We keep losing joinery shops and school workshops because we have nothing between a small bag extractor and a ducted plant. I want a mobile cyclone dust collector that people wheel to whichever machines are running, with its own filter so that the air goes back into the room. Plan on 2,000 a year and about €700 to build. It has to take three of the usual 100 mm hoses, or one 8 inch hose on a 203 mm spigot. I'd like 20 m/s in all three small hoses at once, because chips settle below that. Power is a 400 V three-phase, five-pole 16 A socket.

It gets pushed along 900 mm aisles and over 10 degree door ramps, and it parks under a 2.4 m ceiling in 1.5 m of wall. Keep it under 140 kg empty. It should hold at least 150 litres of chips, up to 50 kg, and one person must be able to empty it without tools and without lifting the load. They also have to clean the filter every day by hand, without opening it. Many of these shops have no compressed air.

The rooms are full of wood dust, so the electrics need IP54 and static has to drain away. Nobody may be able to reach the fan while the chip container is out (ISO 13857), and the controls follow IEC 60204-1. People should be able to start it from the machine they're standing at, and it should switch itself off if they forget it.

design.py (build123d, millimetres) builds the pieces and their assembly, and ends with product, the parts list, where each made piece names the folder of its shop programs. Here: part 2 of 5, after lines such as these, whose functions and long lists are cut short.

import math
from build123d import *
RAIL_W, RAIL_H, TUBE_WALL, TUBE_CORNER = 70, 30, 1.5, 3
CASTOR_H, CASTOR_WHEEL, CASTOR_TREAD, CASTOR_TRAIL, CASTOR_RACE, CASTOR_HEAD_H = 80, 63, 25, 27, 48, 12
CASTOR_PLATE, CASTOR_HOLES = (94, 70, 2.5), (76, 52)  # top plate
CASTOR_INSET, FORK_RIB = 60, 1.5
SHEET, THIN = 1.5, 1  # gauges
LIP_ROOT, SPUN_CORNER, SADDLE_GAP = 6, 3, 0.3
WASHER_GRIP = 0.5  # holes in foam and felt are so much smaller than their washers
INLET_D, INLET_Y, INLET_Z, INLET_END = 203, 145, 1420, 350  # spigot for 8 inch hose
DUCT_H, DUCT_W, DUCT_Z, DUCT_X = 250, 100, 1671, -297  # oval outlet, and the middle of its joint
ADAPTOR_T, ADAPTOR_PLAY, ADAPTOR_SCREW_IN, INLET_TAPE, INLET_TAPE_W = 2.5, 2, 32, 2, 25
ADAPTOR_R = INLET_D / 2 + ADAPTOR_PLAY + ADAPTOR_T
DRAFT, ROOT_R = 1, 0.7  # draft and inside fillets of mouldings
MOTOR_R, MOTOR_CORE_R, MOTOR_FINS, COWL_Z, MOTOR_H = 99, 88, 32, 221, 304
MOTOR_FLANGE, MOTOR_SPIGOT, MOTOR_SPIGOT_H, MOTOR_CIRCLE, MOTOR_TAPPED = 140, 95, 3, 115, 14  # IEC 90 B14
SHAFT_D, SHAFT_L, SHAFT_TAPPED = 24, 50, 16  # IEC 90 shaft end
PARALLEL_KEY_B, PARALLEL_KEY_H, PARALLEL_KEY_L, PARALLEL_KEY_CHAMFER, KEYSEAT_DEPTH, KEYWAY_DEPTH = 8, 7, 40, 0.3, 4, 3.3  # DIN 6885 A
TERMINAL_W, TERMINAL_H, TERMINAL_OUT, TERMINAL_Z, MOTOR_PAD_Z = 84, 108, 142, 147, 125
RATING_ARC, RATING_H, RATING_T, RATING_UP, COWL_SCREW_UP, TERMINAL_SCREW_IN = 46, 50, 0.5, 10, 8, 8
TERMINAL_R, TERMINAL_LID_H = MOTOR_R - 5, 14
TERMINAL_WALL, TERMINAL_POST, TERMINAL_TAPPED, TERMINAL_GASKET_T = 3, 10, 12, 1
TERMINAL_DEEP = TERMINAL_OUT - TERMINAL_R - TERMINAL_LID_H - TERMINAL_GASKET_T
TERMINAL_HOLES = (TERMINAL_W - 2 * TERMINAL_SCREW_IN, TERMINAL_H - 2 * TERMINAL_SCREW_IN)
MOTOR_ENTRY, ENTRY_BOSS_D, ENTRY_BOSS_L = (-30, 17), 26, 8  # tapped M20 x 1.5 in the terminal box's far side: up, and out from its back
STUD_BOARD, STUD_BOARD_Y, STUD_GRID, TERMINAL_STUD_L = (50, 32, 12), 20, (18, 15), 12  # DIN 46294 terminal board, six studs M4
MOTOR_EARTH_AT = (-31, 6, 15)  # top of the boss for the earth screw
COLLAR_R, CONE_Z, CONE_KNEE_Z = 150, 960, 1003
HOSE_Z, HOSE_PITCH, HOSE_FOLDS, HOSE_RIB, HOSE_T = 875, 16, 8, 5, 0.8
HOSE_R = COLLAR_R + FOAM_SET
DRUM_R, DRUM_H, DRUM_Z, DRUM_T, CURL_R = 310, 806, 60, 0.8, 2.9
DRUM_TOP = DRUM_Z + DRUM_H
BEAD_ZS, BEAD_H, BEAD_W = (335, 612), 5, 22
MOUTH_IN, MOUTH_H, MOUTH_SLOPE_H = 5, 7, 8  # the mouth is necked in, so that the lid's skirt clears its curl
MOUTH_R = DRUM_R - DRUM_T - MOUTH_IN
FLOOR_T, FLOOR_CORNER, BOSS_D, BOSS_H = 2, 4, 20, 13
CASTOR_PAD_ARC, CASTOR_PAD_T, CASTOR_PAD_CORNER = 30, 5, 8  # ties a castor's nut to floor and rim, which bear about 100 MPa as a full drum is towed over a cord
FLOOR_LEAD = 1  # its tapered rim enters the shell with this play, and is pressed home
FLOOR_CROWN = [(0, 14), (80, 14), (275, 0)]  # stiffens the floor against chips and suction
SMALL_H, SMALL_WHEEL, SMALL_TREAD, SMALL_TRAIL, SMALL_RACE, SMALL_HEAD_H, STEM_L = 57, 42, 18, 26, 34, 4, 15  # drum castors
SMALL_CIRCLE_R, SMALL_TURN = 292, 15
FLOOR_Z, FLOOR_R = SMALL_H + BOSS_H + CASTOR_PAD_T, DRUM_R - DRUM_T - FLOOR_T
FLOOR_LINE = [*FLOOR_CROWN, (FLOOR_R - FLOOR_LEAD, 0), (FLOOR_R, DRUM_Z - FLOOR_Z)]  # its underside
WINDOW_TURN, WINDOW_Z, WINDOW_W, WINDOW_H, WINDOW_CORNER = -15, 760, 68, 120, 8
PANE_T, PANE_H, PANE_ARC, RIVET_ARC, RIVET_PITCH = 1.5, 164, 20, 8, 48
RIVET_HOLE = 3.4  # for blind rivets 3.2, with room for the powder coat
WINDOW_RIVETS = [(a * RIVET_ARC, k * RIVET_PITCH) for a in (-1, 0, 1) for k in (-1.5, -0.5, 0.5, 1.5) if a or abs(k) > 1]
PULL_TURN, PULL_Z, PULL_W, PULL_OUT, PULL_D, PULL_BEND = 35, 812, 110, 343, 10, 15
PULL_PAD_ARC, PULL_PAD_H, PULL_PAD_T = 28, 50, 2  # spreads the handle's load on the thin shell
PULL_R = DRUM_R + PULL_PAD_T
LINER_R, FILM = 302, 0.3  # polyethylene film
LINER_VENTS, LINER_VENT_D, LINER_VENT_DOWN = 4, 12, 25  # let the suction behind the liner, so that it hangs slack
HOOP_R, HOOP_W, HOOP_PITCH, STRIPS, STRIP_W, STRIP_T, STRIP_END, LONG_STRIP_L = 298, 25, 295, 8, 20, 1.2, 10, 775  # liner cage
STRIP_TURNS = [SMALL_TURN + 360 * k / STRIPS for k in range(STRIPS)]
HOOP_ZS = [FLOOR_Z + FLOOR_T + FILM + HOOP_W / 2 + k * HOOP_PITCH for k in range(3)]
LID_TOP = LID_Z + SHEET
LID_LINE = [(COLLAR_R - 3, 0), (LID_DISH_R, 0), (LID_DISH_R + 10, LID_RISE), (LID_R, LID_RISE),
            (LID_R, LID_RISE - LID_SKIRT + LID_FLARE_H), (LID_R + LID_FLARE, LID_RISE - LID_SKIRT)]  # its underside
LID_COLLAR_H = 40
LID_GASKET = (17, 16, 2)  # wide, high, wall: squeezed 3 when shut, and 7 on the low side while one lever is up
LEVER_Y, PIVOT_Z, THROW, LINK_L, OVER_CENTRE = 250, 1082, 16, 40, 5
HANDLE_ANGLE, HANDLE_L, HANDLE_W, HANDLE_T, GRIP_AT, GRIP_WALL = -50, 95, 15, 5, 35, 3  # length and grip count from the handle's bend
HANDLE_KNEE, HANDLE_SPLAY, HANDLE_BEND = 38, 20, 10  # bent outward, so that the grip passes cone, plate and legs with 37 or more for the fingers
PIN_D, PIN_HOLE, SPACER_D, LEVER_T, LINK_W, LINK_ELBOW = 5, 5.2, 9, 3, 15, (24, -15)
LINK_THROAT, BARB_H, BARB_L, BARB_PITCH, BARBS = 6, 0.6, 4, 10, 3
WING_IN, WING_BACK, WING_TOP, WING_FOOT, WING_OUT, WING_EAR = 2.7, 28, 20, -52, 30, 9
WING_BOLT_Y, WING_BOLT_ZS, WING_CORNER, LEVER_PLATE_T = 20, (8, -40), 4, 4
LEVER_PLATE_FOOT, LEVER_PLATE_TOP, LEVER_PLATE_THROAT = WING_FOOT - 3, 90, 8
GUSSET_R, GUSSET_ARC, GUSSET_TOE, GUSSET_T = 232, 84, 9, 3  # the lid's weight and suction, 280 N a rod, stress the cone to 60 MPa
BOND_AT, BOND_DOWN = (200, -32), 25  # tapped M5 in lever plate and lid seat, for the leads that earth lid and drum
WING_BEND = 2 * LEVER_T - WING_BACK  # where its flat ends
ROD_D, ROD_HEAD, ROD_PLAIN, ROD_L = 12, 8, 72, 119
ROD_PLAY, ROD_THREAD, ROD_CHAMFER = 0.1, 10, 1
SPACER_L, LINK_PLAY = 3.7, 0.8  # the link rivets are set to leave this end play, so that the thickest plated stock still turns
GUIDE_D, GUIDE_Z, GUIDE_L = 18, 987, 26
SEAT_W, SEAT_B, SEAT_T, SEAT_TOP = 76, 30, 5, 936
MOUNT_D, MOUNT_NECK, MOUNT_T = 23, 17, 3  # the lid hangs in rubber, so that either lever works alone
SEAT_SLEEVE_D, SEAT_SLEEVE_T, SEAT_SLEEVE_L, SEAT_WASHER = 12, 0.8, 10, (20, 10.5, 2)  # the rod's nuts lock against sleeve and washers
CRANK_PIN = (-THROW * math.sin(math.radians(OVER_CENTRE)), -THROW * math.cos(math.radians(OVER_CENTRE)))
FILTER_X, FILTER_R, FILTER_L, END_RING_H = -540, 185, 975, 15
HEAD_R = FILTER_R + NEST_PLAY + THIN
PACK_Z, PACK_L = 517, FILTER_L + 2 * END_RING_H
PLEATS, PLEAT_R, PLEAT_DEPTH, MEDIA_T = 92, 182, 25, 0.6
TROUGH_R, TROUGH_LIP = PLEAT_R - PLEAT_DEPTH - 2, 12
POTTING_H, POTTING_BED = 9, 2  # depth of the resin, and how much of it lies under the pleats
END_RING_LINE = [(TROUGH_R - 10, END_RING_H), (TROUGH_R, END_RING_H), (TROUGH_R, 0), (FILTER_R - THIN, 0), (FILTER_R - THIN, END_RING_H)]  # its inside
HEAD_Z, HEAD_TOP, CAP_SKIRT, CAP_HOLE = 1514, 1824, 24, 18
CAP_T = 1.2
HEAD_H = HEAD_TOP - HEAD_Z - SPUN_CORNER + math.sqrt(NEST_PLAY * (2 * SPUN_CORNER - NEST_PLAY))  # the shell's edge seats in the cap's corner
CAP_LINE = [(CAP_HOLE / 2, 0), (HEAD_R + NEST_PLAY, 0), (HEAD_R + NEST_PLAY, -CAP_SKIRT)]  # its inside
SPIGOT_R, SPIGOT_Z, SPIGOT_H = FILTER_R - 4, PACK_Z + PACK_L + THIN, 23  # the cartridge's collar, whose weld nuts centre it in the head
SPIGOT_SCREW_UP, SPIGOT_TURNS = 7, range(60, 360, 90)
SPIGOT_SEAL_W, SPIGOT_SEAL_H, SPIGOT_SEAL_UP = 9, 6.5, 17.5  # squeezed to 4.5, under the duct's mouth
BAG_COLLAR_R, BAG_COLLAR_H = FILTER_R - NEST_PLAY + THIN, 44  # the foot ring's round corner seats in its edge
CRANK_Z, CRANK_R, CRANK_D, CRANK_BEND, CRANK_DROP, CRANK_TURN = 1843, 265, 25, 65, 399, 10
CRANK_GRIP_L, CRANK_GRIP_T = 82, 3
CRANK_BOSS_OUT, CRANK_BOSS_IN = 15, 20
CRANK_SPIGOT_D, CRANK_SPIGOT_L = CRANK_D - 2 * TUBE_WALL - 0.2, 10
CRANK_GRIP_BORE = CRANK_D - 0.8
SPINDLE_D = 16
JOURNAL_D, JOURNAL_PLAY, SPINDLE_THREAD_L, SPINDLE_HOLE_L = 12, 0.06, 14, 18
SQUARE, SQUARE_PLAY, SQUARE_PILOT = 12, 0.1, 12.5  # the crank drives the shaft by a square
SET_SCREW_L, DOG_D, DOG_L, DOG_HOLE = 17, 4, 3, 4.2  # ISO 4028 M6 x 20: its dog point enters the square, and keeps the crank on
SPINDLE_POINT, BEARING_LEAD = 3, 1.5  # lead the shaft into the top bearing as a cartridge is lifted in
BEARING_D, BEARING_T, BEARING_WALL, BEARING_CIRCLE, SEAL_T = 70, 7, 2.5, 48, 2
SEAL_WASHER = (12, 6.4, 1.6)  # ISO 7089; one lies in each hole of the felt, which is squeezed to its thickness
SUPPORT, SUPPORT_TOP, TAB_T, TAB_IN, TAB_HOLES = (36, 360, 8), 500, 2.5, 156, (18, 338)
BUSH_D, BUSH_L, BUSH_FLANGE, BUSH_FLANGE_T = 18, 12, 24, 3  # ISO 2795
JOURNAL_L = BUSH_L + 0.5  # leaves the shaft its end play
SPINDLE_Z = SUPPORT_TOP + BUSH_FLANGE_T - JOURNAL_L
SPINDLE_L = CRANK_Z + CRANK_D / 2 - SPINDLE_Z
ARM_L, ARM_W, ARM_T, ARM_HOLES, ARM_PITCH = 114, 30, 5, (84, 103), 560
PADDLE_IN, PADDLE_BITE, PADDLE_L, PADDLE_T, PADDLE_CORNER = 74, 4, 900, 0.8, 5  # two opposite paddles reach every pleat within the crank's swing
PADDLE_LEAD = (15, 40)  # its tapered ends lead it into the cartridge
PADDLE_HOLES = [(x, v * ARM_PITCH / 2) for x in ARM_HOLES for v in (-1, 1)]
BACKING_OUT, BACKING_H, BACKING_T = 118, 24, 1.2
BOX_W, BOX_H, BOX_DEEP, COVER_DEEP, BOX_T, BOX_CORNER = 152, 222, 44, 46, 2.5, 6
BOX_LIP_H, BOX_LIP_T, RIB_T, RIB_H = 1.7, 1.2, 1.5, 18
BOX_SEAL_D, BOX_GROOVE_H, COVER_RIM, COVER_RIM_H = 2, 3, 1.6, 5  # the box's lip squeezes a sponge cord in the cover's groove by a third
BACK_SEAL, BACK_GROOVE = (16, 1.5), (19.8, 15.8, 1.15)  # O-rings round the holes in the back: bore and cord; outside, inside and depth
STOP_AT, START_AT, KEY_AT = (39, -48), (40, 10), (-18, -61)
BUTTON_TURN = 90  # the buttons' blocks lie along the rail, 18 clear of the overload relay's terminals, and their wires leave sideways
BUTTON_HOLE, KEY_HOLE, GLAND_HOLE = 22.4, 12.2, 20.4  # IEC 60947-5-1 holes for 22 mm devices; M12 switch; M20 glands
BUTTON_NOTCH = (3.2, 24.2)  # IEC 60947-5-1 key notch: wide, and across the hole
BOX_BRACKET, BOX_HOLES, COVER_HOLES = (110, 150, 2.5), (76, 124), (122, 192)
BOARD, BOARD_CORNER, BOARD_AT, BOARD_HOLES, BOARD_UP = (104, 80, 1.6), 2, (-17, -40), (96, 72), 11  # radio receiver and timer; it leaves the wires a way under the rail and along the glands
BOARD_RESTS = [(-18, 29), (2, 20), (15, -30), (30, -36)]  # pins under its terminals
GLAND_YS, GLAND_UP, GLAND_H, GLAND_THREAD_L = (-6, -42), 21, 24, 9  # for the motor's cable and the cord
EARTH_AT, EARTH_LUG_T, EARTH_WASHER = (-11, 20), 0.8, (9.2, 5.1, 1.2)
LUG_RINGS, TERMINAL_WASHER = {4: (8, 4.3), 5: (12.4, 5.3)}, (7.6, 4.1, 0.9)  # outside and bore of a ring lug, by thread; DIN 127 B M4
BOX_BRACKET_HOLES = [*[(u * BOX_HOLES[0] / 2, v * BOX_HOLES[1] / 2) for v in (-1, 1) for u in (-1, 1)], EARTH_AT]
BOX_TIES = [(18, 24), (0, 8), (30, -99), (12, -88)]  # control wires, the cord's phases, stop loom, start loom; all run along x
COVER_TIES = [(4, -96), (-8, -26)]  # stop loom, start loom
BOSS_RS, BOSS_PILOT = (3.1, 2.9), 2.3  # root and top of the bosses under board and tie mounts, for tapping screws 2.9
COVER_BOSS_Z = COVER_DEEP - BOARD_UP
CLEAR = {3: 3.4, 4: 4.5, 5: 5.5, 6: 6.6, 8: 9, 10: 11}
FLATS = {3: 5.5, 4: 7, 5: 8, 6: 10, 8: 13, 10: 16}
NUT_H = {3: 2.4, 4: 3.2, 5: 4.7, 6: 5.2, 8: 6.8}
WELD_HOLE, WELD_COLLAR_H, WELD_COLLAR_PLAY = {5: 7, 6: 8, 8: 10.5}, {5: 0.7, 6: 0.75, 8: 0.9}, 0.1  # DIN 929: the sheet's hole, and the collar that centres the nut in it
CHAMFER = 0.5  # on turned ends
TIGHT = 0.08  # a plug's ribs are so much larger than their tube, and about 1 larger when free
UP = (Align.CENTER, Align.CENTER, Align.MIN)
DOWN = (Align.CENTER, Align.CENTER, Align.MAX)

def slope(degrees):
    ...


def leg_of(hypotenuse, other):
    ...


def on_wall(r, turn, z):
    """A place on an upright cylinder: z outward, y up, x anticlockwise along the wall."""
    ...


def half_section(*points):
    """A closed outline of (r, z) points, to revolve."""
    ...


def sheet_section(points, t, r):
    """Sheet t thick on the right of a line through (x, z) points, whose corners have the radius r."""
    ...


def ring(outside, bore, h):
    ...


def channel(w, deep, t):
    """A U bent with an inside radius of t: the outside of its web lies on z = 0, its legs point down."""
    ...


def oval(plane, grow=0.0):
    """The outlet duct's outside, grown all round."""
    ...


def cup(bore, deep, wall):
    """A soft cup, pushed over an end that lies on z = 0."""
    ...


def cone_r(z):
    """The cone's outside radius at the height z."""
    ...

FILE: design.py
def make_lever_gusset():
    """Lies under a lever plate, and spreads its side load round the cone, whose axis is z. Its shape is"""
    root = cone_r(PIVOT_Z + LEVER_PLATE_FOOT) + 0.1
    toe = Vector(root + GUSSET_TOE, 0).rotate(Axis.Z, GUSSET_ARC / 2)
    with BuildPart() as gusset:
        with BuildSketch() as outline:
            Polygon((0, 0), (toe.X, -toe.Y), (GUSSET_R, -GUSSET_TOE), (GUSSET_R, GUSSET_TOE), toe, align=None)
            fillet(outline.vertices().sort_by(Axis.X)[1:], WING_CORNER)
            Circle(root, mode=Mode.SUBTRACT)
        extrude(amount=-GUSSET_T)
    return gusset.part


def wing_outline():
    """The cheek of a wing, flat in xy about the pivot. Its front edge stops the spacer past each dead centre."""
    stop, weld, guide = CRANK_PIN[0] - SPACER_D / 2, -leg_of(GUIDE_D / 2, WING_IN), GUIDE_Z + GUIDE_L - PIVOT_Z
    with BuildSketch() as cheek:
        Polygon((WING_BEND, WING_TOP), (WING_BEND, WING_FOOT - 2 * LEVER_T), (weld - 5, guide - 16), (weld, guide - 16), (weld, guide + 1), (stop, guide + 6), (stop, WING_TOP), align=None)
        Circle(WING_EAR)
        fillet(cheek.vertices().filter_by_position(Axis.Y, -WING_EAR, WING_EAR).filter_by_position(Axis.X, stop - 1, stop + 1), LEVER_T / 2)
        Circle(PIN_HOLE / 2, mode=Mode.SUBTRACT)
    return cheek.sketch


def make_right_wing():
    """On the +y side of its lever, about the pivot."""
    with BuildPart() as wing:
        extrude(Plane.XZ.offset(-WING_IN) * wing_outline(), amount=LEVER_T, dir=(0, 1, 0))
        with BuildSketch(Plane.XY.offset(WING_FOOT)), Locations((WING_BEND, WING_IN + 2 * LEVER_T)):
            Circle(2 * LEVER_T)
            Circle(LEVER_T, mode=Mode.SUBTRACT)
            Rectangle(2 * LEVER_T, 2 * LEVER_T, align=Align.MAX, mode=Mode.INTERSECT)
            with Locations((-2 * LEVER_T, 0)):
                Rectangle(LEVER_T, WING_OUT - WING_IN - 2 * LEVER_T, align=Align.MIN)
        extrude(amount=WING_TOP - WING_FOOT)
        fillet(wing.edges().filter_by(Axis.X).group_by(Axis.Y)[-1], WING_CORNER)
        with BuildSketch(Plane.YZ), Locations(*[(WING_BOLT_Y, z) for z in WING_BOLT_ZS]):
            Circle(CLEAR[6] / 2)
        extrude(amount=-WING_BACK, mode=Mode.SUBTRACT)
    return wing.part


def make_left_wing():
    with BuildPart() as wing:
        add(make_right_wing())
        mirror(about=Plane.XZ, mode=Mode.REPLACE)
    return wing.part


def make_guide_sleeve():
    with BuildPart() as sleeve:
        add(ring(GUIDE_D, ROD_D, GUIDE_L))
        chamfer(sleeve.edges().filter_by(GeomType.CIRCLE), CHAMFER)
    return sleeve.part


def handle_root(length=HANDLE_KNEE):
    """A handle up to its bend, flat in xy about the pivot."""
    with BuildSketch() as root:
        SlotCenterPoint((CRANK_PIN[0] / 2, CRANK_PIN[1] / 2), CRANK_PIN, HANDLE_W + 1)
        with Locations(Location(CRANK_PIN, HANDLE_ANGLE)):
            Rectangle(length, HANDLE_W, align=(Align.MIN, Align.CENTER))
        with Locations((0, 0), CRANK_PIN):
            Circle(PIN_HOLE / 2, mode=Mode.SUBTRACT)
    return root.sketch


def handle_blade():
    """The rest of it, along x."""
    edge = HANDLE_W / 2
    with BuildSketch() as blade:
        Rectangle(HANDLE_L, HANDLE_W, align=(Align.MIN, Align.CENTER))
        fillet(blade.vertices().group_by(Axis.X)[-1], 2)
        with Locations(*[(GRIP_AT + (k + 1) * BARB_PITCH, 0) for k in range(BARBS)]):  # barbs keep the grip on
            Polygon((0, -edge - BARB_H), (BARB_L, -edge), (BARB_L, edge), (0, edge + BARB_H), align=None)
    return blade.sketch


def handle_bend(side, turn=HANDLE_SPLAY):
    """A place so far round a handle's bend, x along the handle. The side is -1 in front, and 1 at the rear."""
    r = side * (HANDLE_BEND + HANDLE_T / 2)
    return Location(CRANK_PIN, HANDLE_ANGLE) * Pos(HANDLE_KNEE, 0, -r) * Rot(0, side * turn, 0) * Pos(0, 0, r)


def make_lever_handle():
    """The front one, about its pivot."""
    knee = handle_bend(-1, 0)
    with BuildPart() as handle:
        extrude(handle_root(), amount=HANDLE_T / 2, both=True)
        with BuildSketch(knee * Plane.YZ.location):
            Rectangle(HANDLE_W, HANDLE_T)
        revolve(axis=Axis((0, 0, HANDLE_BEND + HANDLE_T / 2), (0, -1, 0)).located(knee), revolution_arc=HANDLE_SPLAY)
        extrude(handle_bend(-1) * handle_blade(), amount=HANDLE_T / 2, both=True)
    return handle.part


def make_rear_lever_handle():
    with BuildPart() as handle:
        add(make_lever_handle())
        mirror(about=Plane.XY, mode=Mode.REPLACE)
    return handle.part


def make_lever_grip():
    """Along z from its mouth; the slot narrows inward and squeezes the handle."""
    with BuildPart() as grip:
        with BuildSketch():
            RectangleRounded(HANDLE_W + 2 * GRIP_WALL, HANDLE_T + 2 * GRIP_WALL, GRIP_WALL + 1)
        extrude(amount=HANDLE_L - GRIP_AT + GRIP_WALL, taper=DRAFT / 2)
        fillet(grip.edges().group_by(Axis.Z)[-1], GRIP_WALL)
        with BuildSketch():
            RectangleRounded(HANDLE_W + 0.4, HANDLE_T + 0.4, 1.2)
        extrude(amount=HANDLE_L - GRIP_AT, taper=DRAFT / 2, mode=Mode.SUBTRACT)
        fillet(grip.edges(Select.LAST).group_by(Axis.Z)[-1], 0.6)
    return grip.part


def make_link():
    """Flat in xy, hanging from its upper pin; the elbow clears the pivot when the lid is up."""
    with BuildPart() as link:
        with BuildSketch():
            with BuildLine():
                FilletPolyline((0, 0), LINK_ELBOW, (0, -LINK_L), radius=LINK_W / 2 + LINK_THROAT)
                offset(amount=LINK_W / 2)
            make_face()
            with Locations((0, 0), (0, -LINK_L)):
                Circle(PIN_HOLE / 2, mode=Mode.SUBTRACT)
        extrude(amount=LEVER_T / 2, both=True)
    return link.part


def make_spacer():
    return ring(SPACER_D, PIN_HOLE, SPACER_L)


def make_lift_rod():
    """Hangs from its eye; the lower end is threaded M10."""
    r, end = (ROD_D - ROD_PLAY) / 2, ROD_THREAD / 2
    with BuildPart() as rod:
        revolve(half_section((0, ROD_HEAD), (r, ROD_HEAD), (r, ROD_CHAMFER - ROD_PLAIN), (end, -ROD_PLAIN), (end, -ROD_L), (0, -ROD_L)), axis=Axis.Z)
        ends = rod.edges().filter_by(GeomType.CIRCLE).sort_by(Axis.Z)
        chamfer([ends[0], ends[-1]], ROD_CHAMFER)
        with Locations(Plane.XZ):
            Hole(PIN_HOLE / 2)
    return rod.part


def make_seat_sleeve():
    return ring(SEAT_SLEEVE_D, SEAT_SLEEVE_D - 2 * SEAT_SLEEVE_T, SEAT_SLEEVE_L)


def make_lid():
    with BuildPart() as lid:
        revolve(sheet_section(LID_LINE[::-1], SHEET, SPUN_CORNER), axis=Axis.Z)
    return lid.part


def make_lid_collar():
    return ring(2 * COLLAR_R, 2 * (COLLAR_R - THIN), LID_COLLAR_H)


def seat_bonds():
    """On the two legs of a lid seat, z outward."""
    return [on_wall(SEAT_W / 2, turn, -BOND_DOWN) for turn in (180, 0)]


def make_lid_seat():
    with BuildPart() as seat:
        extrude(channel(SEAT_W, SEAT_TOP - LID_TOP, SEAT_T), amount=SEAT_B / 2, both=True)
        Hole(MOUNT_NECK / 2)
        with Locations(*seat_bonds()):
            Hole(5 / 2, SEAT_T)  # tapped M5
    return seat.part


# ---------------------------------------------------------------- drum


def drum_wall(section):
    """A wall of this section, pierced for the window and its rivets at +x."""
    with BuildPart() as wall:
        revolve(section, axis=Axis.Z)
        with BuildSketch(on_wall(DRUM_R, 0, WINDOW_Z - DRUM_Z)):
            RectangleRounded(WINDOW_W, WINDOW_H, WINDOW_CORNER)
        extrude(amount=10, both=True, mode=Mode.SUBTRACT)
        with Locations(*[on_wall(DRUM_R, turn, WINDOW_Z - DRUM_Z + z) for turn, z in WINDOW_RIVETS]):
            Hole(RIVET_HOLE / 2, 5)
    return wall.part


def make_drum_shell():
    """Rolled and seam-welded, then beaded, necked and curled."""
    r, curl_z = DRUM_R - DRUM_T, DRUM_H - CURL_R
    beads = [point for z in BEAD_ZS for point in ((r, z - DRUM_Z - BEAD_W / 2), (r + BEAD_H, z - DRUM_Z), (r, z - DRUM_Z + BEAD_W / 2))]
    with BuildPart() as shell:
        add(drum_wall(sheet_section([(r, 0), *beads, (r, DRUM_H - MOUTH_H - MOUTH_SLOPE_H), (MOUTH_R, DRUM_H - MOUTH_H), (MOUTH_R, curl_z)], DRUM_T, 8)))
        with BuildSketch(Plane.XZ), Locations((MOUTH_R + CURL_R, curl_z)):
            Circle(CURL_R)
            Circle(CURL_R - DRUM_T, mode=Mode.SUBTRACT)
            Rectangle(2 * CURL_R, 2 * CURL_R, align=Align.MAX, mode=Mode.SUBTRACT)
        revolve(axis=Axis.Z)
    return shell.part


def make_drum_floor():
    """A crowned pan, rim down, welded into the shell; the underside of its flat border lies on z = 0."""
    with BuildPart() as floor:
        revolve(sheet_section(FLOOR_LINE[::-1], FLOOR_T, FLOOR_CORNER), axis=Axis.Z)
    return floor.part


def make_castor_pad():
    """Lies under the floor's flat border, toward +x; the weld along its outer edge fills the corner to the rim."""
    inside, outside = FLOOR_CROWN[-1][0], FLOOR_R - FLOOR_LEAD - FLOOR_CORNER
    with BuildPart() as pad:
        with BuildSketch(Plane.XZ.rotated((0, 0, -CASTOR_PAD_ARC / 2))), Locations((inside, 0)):
            Rectangle(outside - inside, CASTOR_PAD_T, align=Align.MIN)
        revolve(axis=Axis.Z, revolution_arc=CASTOR_PAD_ARC)
        fillet(pad.edges().filter_by(Axis.Z), CASTOR_PAD_CORNER)
        with Locations((SMALL_CIRCLE_R, 0)):
            Hole(CLEAR[10] / 2)  # centres the nut for welding, and takes the tip of the castor's stem
    return pad.part


def make_window():
    r = DRUM_R - DRUM_T
    with BuildPart() as pane:
        with BuildSketch(Plane.XZ.rotated((0, 0, -PANE_ARC / 2))), Locations((r - PANE_T / 2, 0)):
            Rectangle(PANE_T, PANE_H)
        revolve(axis=Axis.Z, revolution_arc=PANE_ARC)
        with Locations(*[on_wall(r, turn, z) for turn, z in WINDOW_RIVETS]):
            Hole(RIVET_HOLE / 2, 5)
    return pane.part


def make_handle_pad():
    with BuildPart() as pad:
        with BuildSketch(Plane.XZ.rotated((0, 0, -PULL_PAD_ARC / 2))), Locations((DRUM_R + PULL_PAD_T / 2, 0)):
            Rectangle(PULL_PAD_T, PULL_PAD_H)
        revolve(axis=Axis.Z, revolution_arc=PULL_PAD_ARC)
    return pad.part


def make_drum_handle():
    """Bent bar; its legs stand square on the pad."""
    toward = Vector(leg_of(PULL_R, PULL_W / 2), PULL_W / 2) / PULL_R
    foot, knee = toward * PULL_R, toward * (PULL_OUT / toward.X)
    with BuildPart() as handle:
        with BuildLine():
            FilletPolyline(foot, knee, (knee.X, -knee.Y), (foot.X, -foot.Y), radius=PULL_BEND)
        with BuildSketch(Plane(origin=foot, z_dir=toward)):
            Circle(PULL_D / 2)
        sweep()
    return handle.part


def make_cage_hoop():
    with BuildPart() as hoop:
        Cylinder(HOOP_R, HOOP_W)
        Hole(HOOP_R - STRIP_T)
        with Locations(*[on_wall(HOOP_R, turn, 0) for turn in STRIP_TURNS]):
            Hole(CLEAR[3] / 2, 5)
    return hoop.part


def cage_strip(length):
    """Flat in xy; its lowest hole lies on the origin."""
    with BuildPart() as strip:
        with BuildSketch():
            with Locations((0, -STRIP_END)):
                RectangleRounded(STRIP_W, length, 5, align=(Align.CENTER, Align.MIN))
            with Locations(*[(0, z - HOOP_ZS[0]) for z in HOOP_ZS]):
                Circle(CLEAR[3] / 2, mode=Mode.SUBTRACT)
        extrude(amount=STRIP_T)
    return strip.part


def make_long_strip():
    """Rises into the drum's mouth, so that the lid shuts the cage in."""
    return cage_strip(LONG_STRIP_L)


def make_short_strip():
    return cage_strip(2 * (HOOP_PITCH + STRIP_END))


# ---------------------------------------------------------------- filter and its cleaner


def spigot_holes(r, z):
    """The places of the cartridge's screws, z outward; its collar stands at the height z."""
    return [on_wall(r, turn, z + SPIGOT_SCREW_UP) for turn in SPIGOT_TURNS]

def make_filter_head():
    with BuildPart() as head:
        Cylinder(HEAD_R, HEAD_H, align=UP, rotation=(0, 0, 90))
        Cylinder(HEAD_R - THIN, HEAD_H, align=UP, rotation=(0, 0, 90), mode=Mode.SUBTRACT)
        extrude(oval(Plane.YZ.shift_origin((0, 0, DUCT_Z - HEAD_Z)), -SHEET), amount=2 * FILTER_R, mode=Mode.SUBTRACT)
        with Locations(*spigot_holes(HEAD_R, SPIGOT_Z - HEAD_Z)):
            Hole(CLEAR[5] / 2, 2 * THIN)
    return head.part


def make_cartridge_collar():
    with BuildPart() as collar:
        add(ring(2 * SPIGOT_R, 2 * (SPIGOT_R - THIN), SPIGOT_H))
        with Locations(*spigot_holes(SPIGOT_R, 0)):
            Hole(WELD_HOLE[5] / 2, 2 * THIN)
    return collar.part


def make_filter_cap():
    with BuildPart() as cap:
        revolve(sheet_section(CAP_LINE[::-1], CAP_T, SPUN_CORNER), axis=Axis.Z)
        with PolarLocations(BEARING_CIRCLE / 2, 4, 45):
            Hole(CLEAR[5] / 2)
    return cap.part


def make_end_ring():
    """The trough in which an end of the pleats is potted; its floor lies on z = 0."""
    with BuildPart() as trough:
        revolve(sheet_section(END_RING_LINE, THIN, SPUN_CORNER), axis=Axis.Z)
    return trough.part


def make_foot_ring():
    """An end ring without the lip: the paddles slide in through its smooth bore, bent little more than at work."""
    with BuildPart() as trough:
        revolve(sheet_section([(TROUGH_R, TROUGH_LIP), *END_RING_LINE[2:]], THIN, SPUN_CORNER), axis=Axis.Z)
    return trough.part


def make_potting():
    """Poured into an end ring, whose floor lies on z = 0: it seals the pleats and holds the mesh, which carries the filter's foot."""
    with BuildPart() as potting:
        with BuildSketch(Plane.XZ):
            with BuildLine():
                FilletPolyline(*END_RING_LINE[1:], radius=SPUN_CORNER)
                Line(END_RING_LINE[-1], END_RING_LINE[1])
            make_face()
            Rectangle(FILTER_R, POTTING_H, align=Align.MIN, mode=Mode.INTERSECT)
        revolve(axis=Axis.Z)
        with Locations((0, 0, POTTING_BED)):
            add(make_pleats(), mode=Mode.SUBTRACT)
        with Locations((0, 0, SPUN_CORNER)):
            add(mesh_selvedge(), mode=Mode.SUBTRACT)
    return potting.part


def make_bag_collar():
    return ring(2 * BAG_COLLAR_R, 2 * (BAG_COLLAR_R - THIN), BAG_COLLAR_H)


def make_support_tab():
    with BuildPart() as tab:
        with BuildSketch():
            Circle(BAG_COLLAR_R - THIN)
            with Locations((0, TAB_IN)):
                RectangleRounded(SUPPORT[0], FILTER_R, 3, align=(Align.CENTER, Align.MIN), mode=Mode.INTERSECT)
            with Locations((0, TAB_HOLES[1] / 2)), GridLocations(TAB_HOLES[0], 0, 2, 1):
                Circle(WELD_HOLE[5] / 2, mode=Mode.SUBTRACT)
        extrude(amount=TAB_T)
    return tab.part


def make_shaft_support():
    with BuildPart() as support:
        with BuildSketch():
            RectangleRounded(*SUPPORT[:2], 3)
            Circle(BUSH_D / 2, mode=Mode.SUBTRACT)  # H7 seat of the bush
            with GridLocations(*TAB_HOLES, 2, 2):
                Circle(CLEAR[5] / 2, mode=Mode.SUBTRACT)
        extrude(amount=SUPPORT[2])
    return support.part


def bearing_disc(bore, t, hole_d, draft=0):
    with BuildPart() as disc:
        revolve(half_section((bore / 2, 0), (BEARING_D / 2, 0), (BEARING_D / 2 - t * slope(draft), t), (bore / 2, t)), axis=Axis.Z)
        with PolarLocations(BEARING_CIRCLE / 2, 4, 45):
            Hole(hole_d / 2)
    return disc.part


def make_top_bearing():
    """Moulded, and cored from below between hub, rim and screw bosses."""
    boss = CLEAR[5] / 2 + BEARING_WALL
    with BuildPart() as bearing:
        add(bearing_disc(SPINDLE_D + 0.3, BEARING_T, CLEAR[5], DRAFT))
        chamfer(bearing.edges().group_by(Axis.Z)[0].sort_by_distance((0, 0, 0))[0], BEARING_LEAD)
        with BuildSketch():
            Circle(BEARING_D / 2 - BEARING_WALL)
            Circle(SPINDLE_D / 2 + BEARING_WALL, mode=Mode.SUBTRACT)
            with PolarLocations(BEARING_CIRCLE / 2, 4, 45):
                Circle(boss, mode=Mode.SUBTRACT)
        extrude(amount=BEARING_T - BEARING_WALL, taper=DRAFT, mode=Mode.SUBTRACT)
        fillet(bearing.edges(Select.LAST).group_by(Axis.Z)[-1], 1)
    return bearing.part


def make_shaft_seal():
    return bearing_disc(SPINDLE_D - 0.6, SEAL_T, SEAL_WASHER[0] - WASHER_GRIP)


def make_cleaner_shaft():
    """Its journal runs in the lower bush; the square at its top takes the crank."""
    r, journal = SPINDLE_D / 2, (JOURNAL_D - JOURNAL_PLAY) / 2
    with BuildPart() as shaft:
        revolve(half_section((0, 0), (journal, 0), (journal, JOURNAL_L), (r, JOURNAL_L), (r, SPINDLE_L), (0, SPINDLE_L)), axis=Axis.Z)
        chamfer(shaft.edges().sort_by(Axis.Z)[0], CHAMFER)
        chamfer(shaft.edges().sort_by(Axis.Z)[-1], SPINDLE_POINT)
        Cylinder(6 / 2, SPINDLE_THREAD_L, align=UP, mode=Mode.SUBTRACT)  # tapped M6
        Cylinder(5 / 2, SPINDLE_HOLE_L, align=UP, mode=Mode.SUBTRACT)
        with BuildSketch(Plane.XY.offset(SPINDLE_L)):
            Circle(SPINDLE_D)
            Rectangle(SQUARE - SQUARE_PLAY, SQUARE - SQUARE_PLAY, mode=Mode.SUBTRACT)
        extrude(amount=-CRANK_D, mode=Mode.SUBTRACT)
        with Locations(on_wall(0, 0, CRANK_Z - SPINDLE_Z)):
            Hole(DOG_HOLE / 2)
    return shaft.part


def make_paddle_arm():
    """Flat in xy; x is the distance from the shaft's axis."""
    with BuildPart() as arm:
        with BuildSketch():
            with Locations((SPINDLE_D / 2, 0)):
                RectangleRounded(ARM_L - SPINDLE_D / 2, ARM_W, 2, align=(Align.MIN, Align.CENTER))
            with Locations(*[(x, 0) for x in ARM_HOLES]):
                Circle(CLEAR[6] / 2, mode=Mode.SUBTRACT)
        extrude(amount=ARM_T)
    return arm.part


def make_paddle():
    """Flat in xy; x is the distance from the shaft's axis."""
    edge, end, (lead_w, lead_l) = PLEAT_R - PLEAT_DEPTH + PADDLE_BITE, PADDLE_L / 2, PADDLE_LEAD
    with BuildPart() as paddle:
        with BuildSketch() as outline:
            Polygon((PADDLE_IN, -end), (edge - lead_w, -end), (edge, lead_l - end), (edge, end - lead_l), (edge - lead_w, end), (PADDLE_IN, end), align=None)
            fillet(outline.vertices(), PADDLE_CORNER)
            with Locations(*PADDLE_HOLES):
                Circle(CLEAR[6] / 2, mode=Mode.SUBTRACT)
        extrude(amount=PADDLE_T / 2, both=True)
    return paddle.part


def make_backing_strip():
    """An angle that lies on each face of a paddle, z = 0. Its flange keeps it straight, and the paddle bends over its round heel."""
    with BuildPart() as strip:
        extrude(sheet_section([(BACKING_OUT, BACKING_H), (BACKING_OUT, 0), (PADDLE_IN, 0)], BACKING_T, 2 * BACKING_T), amount=PADDLE_L / 2, both=True)
        fillet(strip.edges().filter_by(Axis.Z).group_by(Axis.X)[0] + strip.edges().filter_by(Axis.X).group_by(Axis.Z)[-1], PADDLE_CORNER)
        with Locations(*PADDLE_HOLES):
            Hole(CLEAR[6] / 2)
    return strip.part


def make_crank():
    with BuildPart() as crank:
        with BuildLine(Plane.XZ):
            FilletPolyline((-CRANK_BOSS_IN, 0), (-CRANK_R, 0), (-CRANK_R, -CRANK_DROP), radius=CRANK_BEND)
        with BuildSketch(Plane.YZ.offset(-CRANK_BOSS_IN)):
            Circle(CRANK_D / 2)
            Circle(CRANK_D / 2 - TUBE_WALL, mode=Mode.SUBTRACT)
        sweep()
    return crank.part


def make_crank_boss():
    """Turned about z; its spigot is welded into the crank, and the shaft passes across it along x."""
    r, spigot, end = CRANK_D / 2, CRANK_SPIGOT_D / 2, -CRANK_BOSS_IN - CRANK_SPIGOT_L
    with BuildPart() as boss:
        revolve(half_section((0, CRANK_BOSS_OUT), (r, CRANK_BOSS_OUT), (r, -CRANK_BOSS_IN), (spigot, -CRANK_BOSS_IN), (spigot, end), (0, end)), axis=Axis.Z)
        rims = boss.edges().filter_by(GeomType.CIRCLE).sort_by(Axis.Z)
        chamfer([rims[0], rims[-1]], 2 * CHAMFER)
        with Locations(Plane.YZ):
            Hole(SQUARE_PILOT / 2)
            Box(SQUARE, SQUARE, 2 * CRANK_D, mode=Mode.SUBTRACT)  # broached
        Cylinder(6 / 2, CRANK_BOSS_OUT, align=UP, mode=Mode.SUBTRACT)  # tapped M6
    return boss.part


def make_crank_grip():
    return cup(CRANK_GRIP_BORE, CRANK_GRIP_L, CRANK_GRIP_T)


# ---------------------------------------------------------------- switch box


def tray_form(rim_z, deep, inset=0.0, edge=0.0):
    """The box's outline at rim_z, set in and drawn out with draft; a negative depth goes down."""
    with BuildPart() as form:
        with BuildSketch(Plane.XY.offset(rim_z) if deep > 0 else -Plane.XY.offset(rim_z)):
            RectangleRounded(BOX_W - 2 * inset, BOX_H - 2 * inset, BOX_CORNER - inset)
        extrude(amount=abs(deep), taper=DRAFT)
        if edge:
            fillet(form.edges().group_by(Axis.Z)[-1 if deep > 0 else 0], edge)
    return form.part


def tray_room(deep, post):
    """The room in a half of the box, above its rim on z = 0. Ribs tie the four screw posts to the walls."""
    high, reach = deep - BOX_T, (BOX_W - COVER_HOLES[0]) / 2
    foot = post + high * slope(DRAFT)
    with BuildPart() as pillar:
        with BuildSketch(Plane.XZ) as section:
            Polygon((0, 0), (post, 0), (foot, high), (foot + 2 * ROOT_R, high), (foot + 2 * ROOT_R, deep), (0, deep), align=None)
            fillet(section.vertices().sort_by_distance((foot, high, 0))[0], ROOT_R)
        revolve(axis=Axis.Z)
        for turn in (135, 225):
            with BuildSketch(on_wall(0, turn, deep - RIB_H)):
                Trapezoid(RIB_T, RIB_H, 90 + DRAFT / 2, align=(Align.CENTER, Align.MIN))
            extrude(amount=reach)
    with BuildPart() as room:
        add(tray_form(0, high, BOX_T, BOX_T / 2))
        with Locations(*[place * Rot(0, 0, turn) for place, turn in zip(GridLocations(*COVER_HOLES, 2, 2).local_locations, (45, 315, 135, 225))]):
            add(pillar.part, mode=Mode.SUBTRACT)
    return room.part


def rim_band(w):
    """A band round the joint of box and cover, centred on the box's lip."""
    with BuildSketch() as band:
        for inset, mode in (((BOX_LIP_T - w) / 2, Mode.ADD), ((BOX_LIP_T + w) / 2, Mode.SUBTRACT)):
            RectangleRounded(BOX_W - 2 * inset, BOX_H - 2 * inset, BOX_CORNER - inset, mode=mode)
    return band.sketch


def gland_places():
    """On the box's drafted right wall, z outward."""
    return [Pos(BOX_W / 2 - (BOX_DEEP - GLAND_UP) * slope(DRAFT), y, GLAND_UP) * Rot(0, 90 + DRAFT, 0) for y in GLAND_YS]


def make_switch_box():
    bosses = [*[Pos(*BOARD_AT, BOARD_UP) * hole for hole in corners(*BOARD_HOLES)], *[Pos(*at, BOARD_UP) for at in BOX_TIES]]
    with BuildPart() as box:
        add(tray_form(BOX_DEEP, -BOX_DEEP, edge=1.5 * BOX_T))
        with Locations(Pos(0, 0, BOX_DEEP) * Rot(180, 0, 0)):
            add(tray_room(BOX_DEEP, 3.6), mode=Mode.SUBTRACT)
        extrude(Pos(0, 0, BOX_DEEP) * rim_band(BOX_LIP_T), amount=BOX_LIP_H)  # lip that presses into the cover's seal
        with Locations(*bosses):
            Cone(*BOSS_RS, BOARD_UP - BOX_T, align=DOWN)
        with Locations((*BOARD_AT, BOARD_UP)), Locations(*BOARD_RESTS):
            Cone(1.4, 1.2, BOARD_UP - BOX_T, align=DOWN)
        fillet([edge for edge in box.edges().filter_by_position(Axis.Z, BOX_T - 0.1, BOX_T + 0.1) if edge.is_closed], ROOT_R)
        with Locations(*bosses):
            Cylinder(BOSS_PILOT / 2, BOARD_UP - BOX_T, align=DOWN, mode=Mode.SUBTRACT)
        with GridLocations(*COVER_HOLES, 2, 2):  # the posts are cored from both ends
            with Locations((0, 0, BOX_DEEP)):
                Cone(1.3, 1.42, 12, align=DOWN, mode=Mode.SUBTRACT)
            Cone(2.4, 2, BOX_DEEP - 14, align=UP, mode=Mode.SUBTRACT)
        with GridLocations(*BOX_HOLES, 2, 2):
            Hole(CLEAR[5] / 2)
        with Locations(EARTH_AT):
            Hole(14 / 2)  # the earth lug lies on bare steel
        with Locations(*BOX_BRACKET_HOLES):
            add(ring(*BACK_GROOVE), mode=Mode.SUBTRACT)
        with Locations(*[Pos(place.position) * Rot(0, 90, 0) for place in gland_places()]):
            Hole(GLAND_HOLE / 2, 2 * BOX_T)
    return box.part


def make_switch_cover():
    """Its rim lies on z = 0."""
    with BuildPart() as cover:
        add(tray_form(0, COVER_DEEP, edge=1.5 * BOX_T))
        add(tray_form(0, COVER_RIM_H, -COVER_RIM, ROOT_R))
        add(tray_room(COVER_DEEP, 5.4), mode=Mode.SUBTRACT)
        extrude(rim_band(BOX_SEAL_D), amount=BOX_GROOVE_H, mode=Mode.SUBTRACT)  # groove for the seal
        with Locations(*[(*at, COVER_BOSS_Z) for at in COVER_TIES]):  # bosses for the tie mounts
            Cone(*BOSS_RS[::-1], BOARD_UP - BOX_T, align=UP)
            fillet(cover.edges(Select.LAST).group_by(Axis.Z)[-1], ROOT_R)
            Cylinder(BOSS_PILOT / 2, BOARD_UP - BOX_T, align=UP, mode=Mode.SUBTRACT)
        with GridLocations(*COVER_HOLES, 2, 2):  # wells for its screws
            with Locations((0, 0, BOX_T)):
                Cone(3.7, 4.4, COVER_DEEP - BOX_T, align=UP, mode=Mode.SUBTRACT)
            Hole(4 / 2)
        with Locations(Location(STOP_AT, BUTTON_TURN), Location(START_AT, BUTTON_TURN)):
            Hole(BUTTON_HOLE / 2)
            Box(BUTTON_NOTCH[0], BUTTON_NOTCH[1] - BUTTON_HOLE / 2, COVER_DEEP, align=(Align.CENTER, Align.MIN, Align.MIN), mode=Mode.SUBTRACT)
        with Locations(KEY_AT):
            Hole(KEY_HOLE / 2)
    return cover.part


def make_control_board():
    with BuildPart() as board:
        with BuildSketch():
            RectangleRounded(*BOARD[:2], BOARD_CORNER)
            with GridLocations(*BOARD_HOLES, 2, 2):
                Circle(3.2 / 2, mode=Mode.SUBTRACT)
        extrude(amount=BOARD[2])
    return board.part


# ---------------------------------------------------------------- bought units


def make_motor_housing():
    """Stands on its flange's face, z = 0; the terminal box faces +x."""
    fin_top = COWL_Z - 12
    with BuildPart() as fin:
        extrude(half_section((MOTOR_CORE_R - 2, 21), (MOTOR_R - 3, 26), (MOTOR_R, 44), (MOTOR_R, fin_top - 8), (MOTOR_CORE_R - 2, fin_top)), amount=3, both=True)
    with BuildPart() as housing:
        revolve(half_section((15.1, 2), (30, 2), (30, -MOTOR_SPIGOT_H), (MOTOR_SPIGOT / 2, -MOTOR_SPIGOT_H), (MOTOR_SPIGOT / 2, 0), (MOTOR_FLANGE / 2, 0), (MOTOR_FLANGE / 2, 12), (MOTOR_CORE_R, 20),
                             (MOTOR_CORE_R, fin_top), (MOTOR_R, fin_top + 2), (MOTOR_R, COWL_Z + 15), (15.1, COWL_Z + 15)), axis=Axis.Z)
        with PolarLocations(0, MOTOR_FINS, 180 / MOTOR_FINS):
            add(fin.part)
        with Locations(on_wall(TERMINAL_R, 0, TERMINAL_Z)):
            Box(TERMINAL_W, TERMINAL_H, 20, align=DOWN)  # pad of the terminal box
            Box(TERMINAL_W, TERMINAL_H, 20, align=UP, mode=Mode.SUBTRACT)
        with Locations(on_wall(MOTOR_R, -90, MOTOR_PAD_Z), on_wall(MOTOR_R, 90, MOTOR_PAD_Z)), GridLocations(20, 0, 2, 1):
            Box(13, 16, 14, align=DOWN)  # pads for feet
        with PolarLocations(MOTOR_CIRCLE / 2, 4, 45):
            Cylinder(8 / 2, MOTOR_TAPPED, align=UP, mode=Mode.SUBTRACT)
    return housing.part


def make_motor_cowl():
    with BuildPart() as cowl:
        Cylinder(MOTOR_R + 1.5, MOTOR_H - COWL_Z, align=UP)
        fillet(cowl.edges().group_by(Axis.Z)[-1], 22)
        offset(amount=-1.5, openings=cowl.faces().sort_by(Axis.Z)[0])
        with BuildSketch(Plane.XY.offset(MOTOR_H - COWL_Z)):  # air grille
            for r in range(72, 20, -11):
                Circle(r)
                Circle(r - 7, mode=Mode.SUBTRACT)
            with PolarLocations(0, 3):
                Rectangle(2 * MOTOR_R, 6, mode=Mode.SUBTRACT)
        extrude(amount=-2, mode=Mode.SUBTRACT)
        with PolarLocations(0, 4, 45), Locations(on_wall(MOTOR_R + 1.4, 0, COWL_SCREW_UP)):
            add(pan_head(4.2))
    return cowl.part


def make_motor_rating_plate():
    with BuildPart() as plate:
        with BuildSketch(Plane.XZ.rotated((0, 0, -RATING_ARC / 2))), Locations((MOTOR_R + 1.5, RATING_UP)):
            Rectangle(RATING_T, RATING_H, align=Align.MIN)
        revolve(axis=Axis.Z, revolution_arc=RATING_ARC)
    return plate.part


def terminal_room():
    """The outline of the room in the motor's terminal box, between its four screw posts."""
    with BuildSketch() as room:
        Rectangle(TERMINAL_W - 2 * TERMINAL_WALL, TERMINAL_H - 2 * TERMINAL_WALL)
        with GridLocations(TERMINAL_HOLES[0] + TERMINAL_POST, TERMINAL_HOLES[1] + TERMINAL_POST, 2, 2):
            RectangleRounded(2 * TERMINAL_POST, 2 * TERMINAL_POST, TERMINAL_POST / 2, mode=Mode.SUBTRACT)
    return room.sketch


def motor_entry():
    """The gland's seat on the terminal box, z outward."""
    return Pos(TERMINAL_W / 2, *MOTOR_ENTRY) * Rot(0, 90, 0)


def make_motor_terminal_box():
    """Its back lies on z = 0, and y is up."""
    with BuildPart() as box:
        with BuildSketch():
            RectangleRounded(TERMINAL_W, TERMINAL_H, 6)
        extrude(amount=TERMINAL_DEEP)
        extrude(Pos(0, 0, TERMINAL_WALL) * terminal_room(), amount=TERMINAL_DEEP, mode=Mode.SUBTRACT)
        with Locations(motor_entry()):
            Cylinder(ENTRY_BOSS_D / 2, ENTRY_BOSS_L, align=DOWN)
            Hole(20 / 2, ENTRY_BOSS_L)
        with Locations(MOTOR_EARTH_AT):
            Cylinder(TERMINAL_POST / 2, MOTOR_EARTH_AT[2], align=DOWN)
        with Locations(*terminal_taps()):
            Hole(4 / 2, TERMINAL_TAPPED)
    return box.part


def terminal_taps():
    """The terminal box's holes M4: four for the lid, and the earth screw's."""
    return [*[Pos(0, 0, TERMINAL_DEEP) * hole for hole in corners(*TERMINAL_HOLES)], Pos(MOTOR_EARTH_AT)]


def make_terminal_gasket():
    with BuildPart() as gasket:
        with BuildSketch():
            RectangleRounded(TERMINAL_W, TERMINAL_H, 6)
            add(terminal_room(), mode=Mode.SUBTRACT)
            with GridLocations(*TERMINAL_HOLES, 2, 2):
                Circle(CLEAR[4] / 2, mode=Mode.SUBTRACT)
        extrude(amount=1.2 * TERMINAL_GASKET_T)  # free
    return gasket.part


def make_terminal_lid():
    with BuildPart() as lid:
        with BuildSketch():
            RectangleRounded(TERMINAL_W + 2, TERMINAL_H + 2, 7)
        extrude(amount=TERMINAL_LID_H, taper=10)
        extrude(terminal_room(), amount=TERMINAL_LID_H - TERMINAL_WALL, mode=Mode.SUBTRACT)
        with GridLocations(*TERMINAL_HOLES, 2, 2):
            Hole(CLEAR[4] / 2)
    return lid.part


def make_terminal_board():
    with BuildPart() as board:
        with BuildSketch():
            RectangleRounded(*STUD_BOARD[:2], 3)
        extrude(amount=STUD_BOARD[2])
    return board.part


def make_terminal_stud():
    with BuildPart() as stud:
        add(hexagon(FLATS[4], NUT_H[4]))
        Cylinder(4 / 2, TERMINAL_STUD_L, align=UP)
        chamfer(stud.edges().sort_by(Axis.Z)[-1], CHAMFER)
    return stud.part


def make_star_link():
    """Joins W2, U2 and V2 for 400 V."""
    with BuildPart() as link:
        with BuildSketch():
            SlotCenterToCenter(2 * STUD_GRID[0], LUG_RINGS[4][0])
            with GridLocations(STUD_GRID[0], 0, 3, 1):
                Circle(LUG_RINGS[4][1] / 2, mode=Mode.SUBTRACT)
        extrude(amount=EARTH_LUG_T)
    return link.part


def keyseat():
    return on_wall(SHAFT_D / 2 - KEYSEAT_DEPTH, 0, -SHAFT_L / 2) * Rot(0, 0, 90)


def make_motor_key():
    with BuildPart() as key:
        with BuildSketch():
            SlotOverall(PARALLEL_KEY_L, PARALLEL_KEY_B)
        extrude(amount=PARALLEL_KEY_H)
        chamfer(key.faces().sort_by(Axis.Z)[0].edges() + key.faces().sort_by(Axis.Z)[-1].edges(), PARALLEL_KEY_CHAMFER)
    return key.part


def make_motor_shaft():
    """With its keyseat and cooling fan; the shoulder lies on z = 0."""
    r, fan_z = SHAFT_D / 2, COWL_Z + 42
    with BuildPart() as shaft:
        revolve(half_section((0, SHAFT_TAPPED - SHAFT_L), (4, SHAFT_TAPPED - SHAFT_L), (4, -SHAFT_L), (r - 1, -SHAFT_L), (r, 1 - SHAFT_L), (r, 0), (15, 0), (15, fan_z + 18), (0, fan_z + 18)), axis=Axis.Z)
        with BuildSketch(keyseat()):
            SlotOverall(PARALLEL_KEY_L, PARALLEL_KEY_B)
        extrude(amount=PARALLEL_KEY_H, mode=Mode.SUBTRACT)
        with Locations((0, 0, fan_z)), PolarLocations(45, 7):
            Box(66, 3, 30)
    return shaft.part


def king_pin(race, head_h):
    """A castor's fixed race, with the riveted pin on which the fork hangs."""
    return half_section((0, 0), (race / 2, 0), (race / 2, -head_h), (6, -head_h), (6, -head_h - 2.4), (8.5, -head_h - 2.4), (8.5, -head_h - 4), (0, -head_h - 4))


def make_castor_plate():
    with BuildPart() as plate:
        with BuildSketch():
            RectangleRounded(*CASTOR_PLATE[:2], 7)
            with GridLocations(*CASTOR_HOLES, 2, 2):
                Circle(8.5 / 2, mode=Mode.SUBTRACT)
        extrude(amount=-CASTOR_PLATE[2])
        revolve(king_pin(CASTOR_RACE, CASTOR_HEAD_H), axis=Axis.Z)
    return plate.part


def make_castor_stem():
    with BuildPart() as head:
        revolve(king_pin(SMALL_RACE, SMALL_HEAD_H), axis=Axis.Z)
        Cylinder(10 / 2, STEM_L, align=UP)
        chamfer(head.edges().sort_by(Axis.Z)[-1], 1)
    return head.part


def make_castor_fork(high, wheel, tread, trail, race, head_h):
    """The wheel trails toward +x. A rib stiffens each cheek, from the crown down round the axle."""
    top, axle, inside = -head_h - 0.2, wheel / 2 - high, tread / 2 + 1
    heel, nose = -0.2 * race, trail + 0.15 * wheel
    with BuildPart() as rib:
        with BuildSketch(Plane.XZ.offset(inside)), Locations((trail, axle)):
            Circle(nose - trail)
            Rectangle(2 * (nose - trail), top - axle, align=(Align.CENTER, Align.MIN))
        extrude(amount=2 + FORK_RIB)
        chamfer(rib.edges().group_by(Axis.Y)[0], 0.8 * FORK_RIB)
    with BuildPart() as fork:
        with BuildSketch(Plane.XY.offset(top)):
            Circle(race / 2)
            with Locations(((heel + nose) / 2, 0)):
                Rectangle(nose - heel, 2 * inside + 4)
            Circle(6.1, mode=Mode.SUBTRACT)
        extrude(amount=-2)
        with BuildSketch(Plane.XZ.offset(inside), Plane.XZ.offset(-inside - 2)):
            Polygon((heel, top - 2), (trail - 0.11 * wheel, axle - 0.09 * wheel), (trail, axle), (trail, top - 2), align=None)
        extrude(amount=2)
        add(rib.part)
        mirror(rib.part, Plane.XZ)
        with Locations(Pos(trail, 0, axle) * Rot(90, 0, 0)):
            Cylinder(4, 2 * inside + 9)
    return fork.part


def make_castor_wheel(wheel, tread):
    with BuildPart() as part:
        Cylinder(wheel / 2, tread)
        fillet(part.edges().filter_by(GeomType.CIRCLE), 4)
        Cylinder(8, tread + 1.6)
        Hole(4.1)
    return part.part


def make_tube_plug(w, h, head, deep):
    """Its four ribs are drawn as the tube squeezes them."""
    bore_w, bore_h, skin = w - 2 * TUBE_WALL, h - 2 * TUBE_WALL, 1.2
    with BuildPart() as plug:
        with BuildSketch():
            RectangleRounded(w, h, TUBE_CORNER)
        extrude(amount=head)
        fillet(plug.edges().group_by(Axis.Z)[-1], 0.4 * head)
        Box(bore_w - 2 * skin, bore_h - 2 * skin, deep, align=DOWN)
        with BuildSketch(*[Plane.XY.offset(-deep * k / 4.6) for k in range(1, 5)]):
            RectangleRounded(bore_w + TIGHT, bore_h + TIGHT, TUBE_CORNER - TUBE_WALL)
        extrude(amount=0.9)
        Box(bore_w - 4 * skin, bore_h - 4 * skin, deep, align=DOWN, mode=Mode.SUBTRACT)
    return plug.part


def make_inlet_tape():
    """Round the inlet, inside the adaptor, whose screw pierces it."""
    with BuildPart() as tape:
        with Locations((0, 0, ADAPTOR_SCREW_IN - INLET_TAPE_W / 2)):
            add(ring(INLET_D + 2 * INLET_TAPE, INLET_D, INLET_TAPE_W))
        with Locations(on_wall(ADAPTOR_R, 0, ADAPTOR_SCREW_IN)):
            Hole(CLEAR[5] / 2, 2 * ADAPTOR_T)
    return tape.part


def make_hose():
    folds = [point for k in range(HOSE_FOLDS) for point in ((HOSE_R, k * HOSE_PITCH + 2.5), (HOSE_R + HOSE_RIB, (k + 0.5) * HOSE_PITCH), (HOSE_R, (k + 1) * HOSE_PITCH - 2.5))]
    with BuildPart() as hose:
        revolve(sheet_section([(HOSE_R, 0), *folds, (HOSE_R, HOSE_FOLDS * HOSE_PITCH)], HOSE_T, 2), axis=Axis.Z)
    return hose.part


def make_hose_clamp():
    """Its two wires lie on either side of a rib of the hose."""
    r = HOSE_R + HOSE_T
    with BuildPart() as clamp:
        with BuildSketch(Plane.XZ), Locations((r + 1.2, 0)), GridLocations(0, HOSE_PITCH, 1, 2):
            RectangleRounded(2.4, 3, 1)
        revolve(axis=Axis.Z)
        with Locations(on_wall(r + 1, 0, 0)):  # two bridges carry its screw clear of the rib
            with GridLocations(24, HOSE_PITCH, 2, 2):
                Box(3, 2, 7, align=UP)
            with Locations((0, 0, 9)):
                with GridLocations(24, 0, 2, 1):
                    Box(3, HOSE_PITCH + 2, 8)
                Cylinder(3, 44, rotation=(0, 90, 0))
    return clamp.part


def make_seat_mount():
    """One of a pair, whose necks meet on z = 0, in the middle of the seat's hole."""
    with BuildPart() as mount:
        with Locations((0, 0, SEAT_T / 2)):
            Cylinder(MOUNT_D / 2, MOUNT_T, align=UP)
        fillet(mount.edges().sort_by(Axis.Z)[-1], MOUNT_T / 2)
        Cylinder(MOUNT_NECK / 2, SEAT_T / 2, align=UP)
        Hole(SEAT_SLEEVE_D / 2)
    return mount.part


def make_lid_gasket():
    """A hollow profile, cut to length and joined; its back lies on z = 0."""
    w, h, wall = LID_GASKET
    with BuildPart() as gasket:
        with BuildSketch(Plane.XZ), Locations((MOUTH_R + CURL_R, -h / 2)):
            RectangleRounded(w, h, 2 * wall)
            RectangleRounded(w - 2 * wall, h - 2 * wall, wall, mode=Mode.SUBTRACT)
        revolve(axis=Axis.Z)
    return gasket.part


def make_cartridge_seal():
    """A D-profile, cut to length and joined; its round side leads it into the head."""
    r = SPIGOT_SEAL_W / 2
    with BuildPart() as seal:
        with BuildSketch(Plane.XZ):
            with BuildLine():
                nose = CenterArc((SPIGOT_R + SPIGOT_SEAL_H - r, 0), r, -90, 180)
                Polyline(nose @ 1, (SPIGOT_R, r), (SPIGOT_R, -r), nose @ 0)
            make_face()
        revolve(axis=Axis.Z)
    return seal.part

def make_cover_seal():
    """A round cord, cut to length and joined."""
    w, h = BOX_W - BOX_LIP_T, BOX_H - BOX_LIP_T
    with BuildSketch() as course:
        RectangleRounded(w, h, BOX_CORNER - BOX_LIP_T / 2)
    with BuildPart() as seal:
        with BuildSketch(Plane.XZ), Locations((w / 2, 0)):
            Circle(BOX_SEAL_D / 2)
        sweep(path=course.wire())
    return seal.part


def make_o_ring(bore, cord):
    with BuildPart() as seal:
        Torus((bore + cord) / 2, cord / 2)
    return seal.part


def make_liner():
    """Stands on the drum's floor, z = 0, and is folded over the rim."""
    rim, out = DRUM_TOP - FLOOR_Z - FLOOR_T + FILM, MOUTH_R + 2 * CURL_R + FILM
    with BuildPart() as liner:
        revolve(sheet_section([*[(r, z + FILM) for r, z in FLOOR_CROWN], (LINER_R, FILM), (LINER_R, rim), (out, rim), (out, rim - 9)], FILM, 2), axis=Axis.Z)
        with PolarLocations(0, LINER_VENTS, 45), Locations(on_wall(LINER_R, 0, rim - LINER_VENT_DOWN)):
            Hole(LINER_VENT_D / 2, 1)
    return liner.part


def make_pleats():
    at = lambda r, k: (r * math.cos(k * math.pi / PLEATS), r * math.sin(k * math.pi / PLEATS))
    fold = 4 * MEDIA_T  # the medium's thickness, measured along the radius
    with BuildPart() as pleats:
        with BuildSketch():
            Polygon(*[at(PLEAT_R - k % 2 * (PLEAT_DEPTH - fold), k) for k in range(2 * PLEATS)], align=None)
            Polygon(*[at(PLEAT_R - fold - k % 2 * (PLEAT_DEPTH - fold), k) for k in range(2 * PLEATS)], align=None, mode=Mode.SUBTRACT)
        extrude(amount=PACK_L - 2 * POTTING_BED)
    return pleats.part
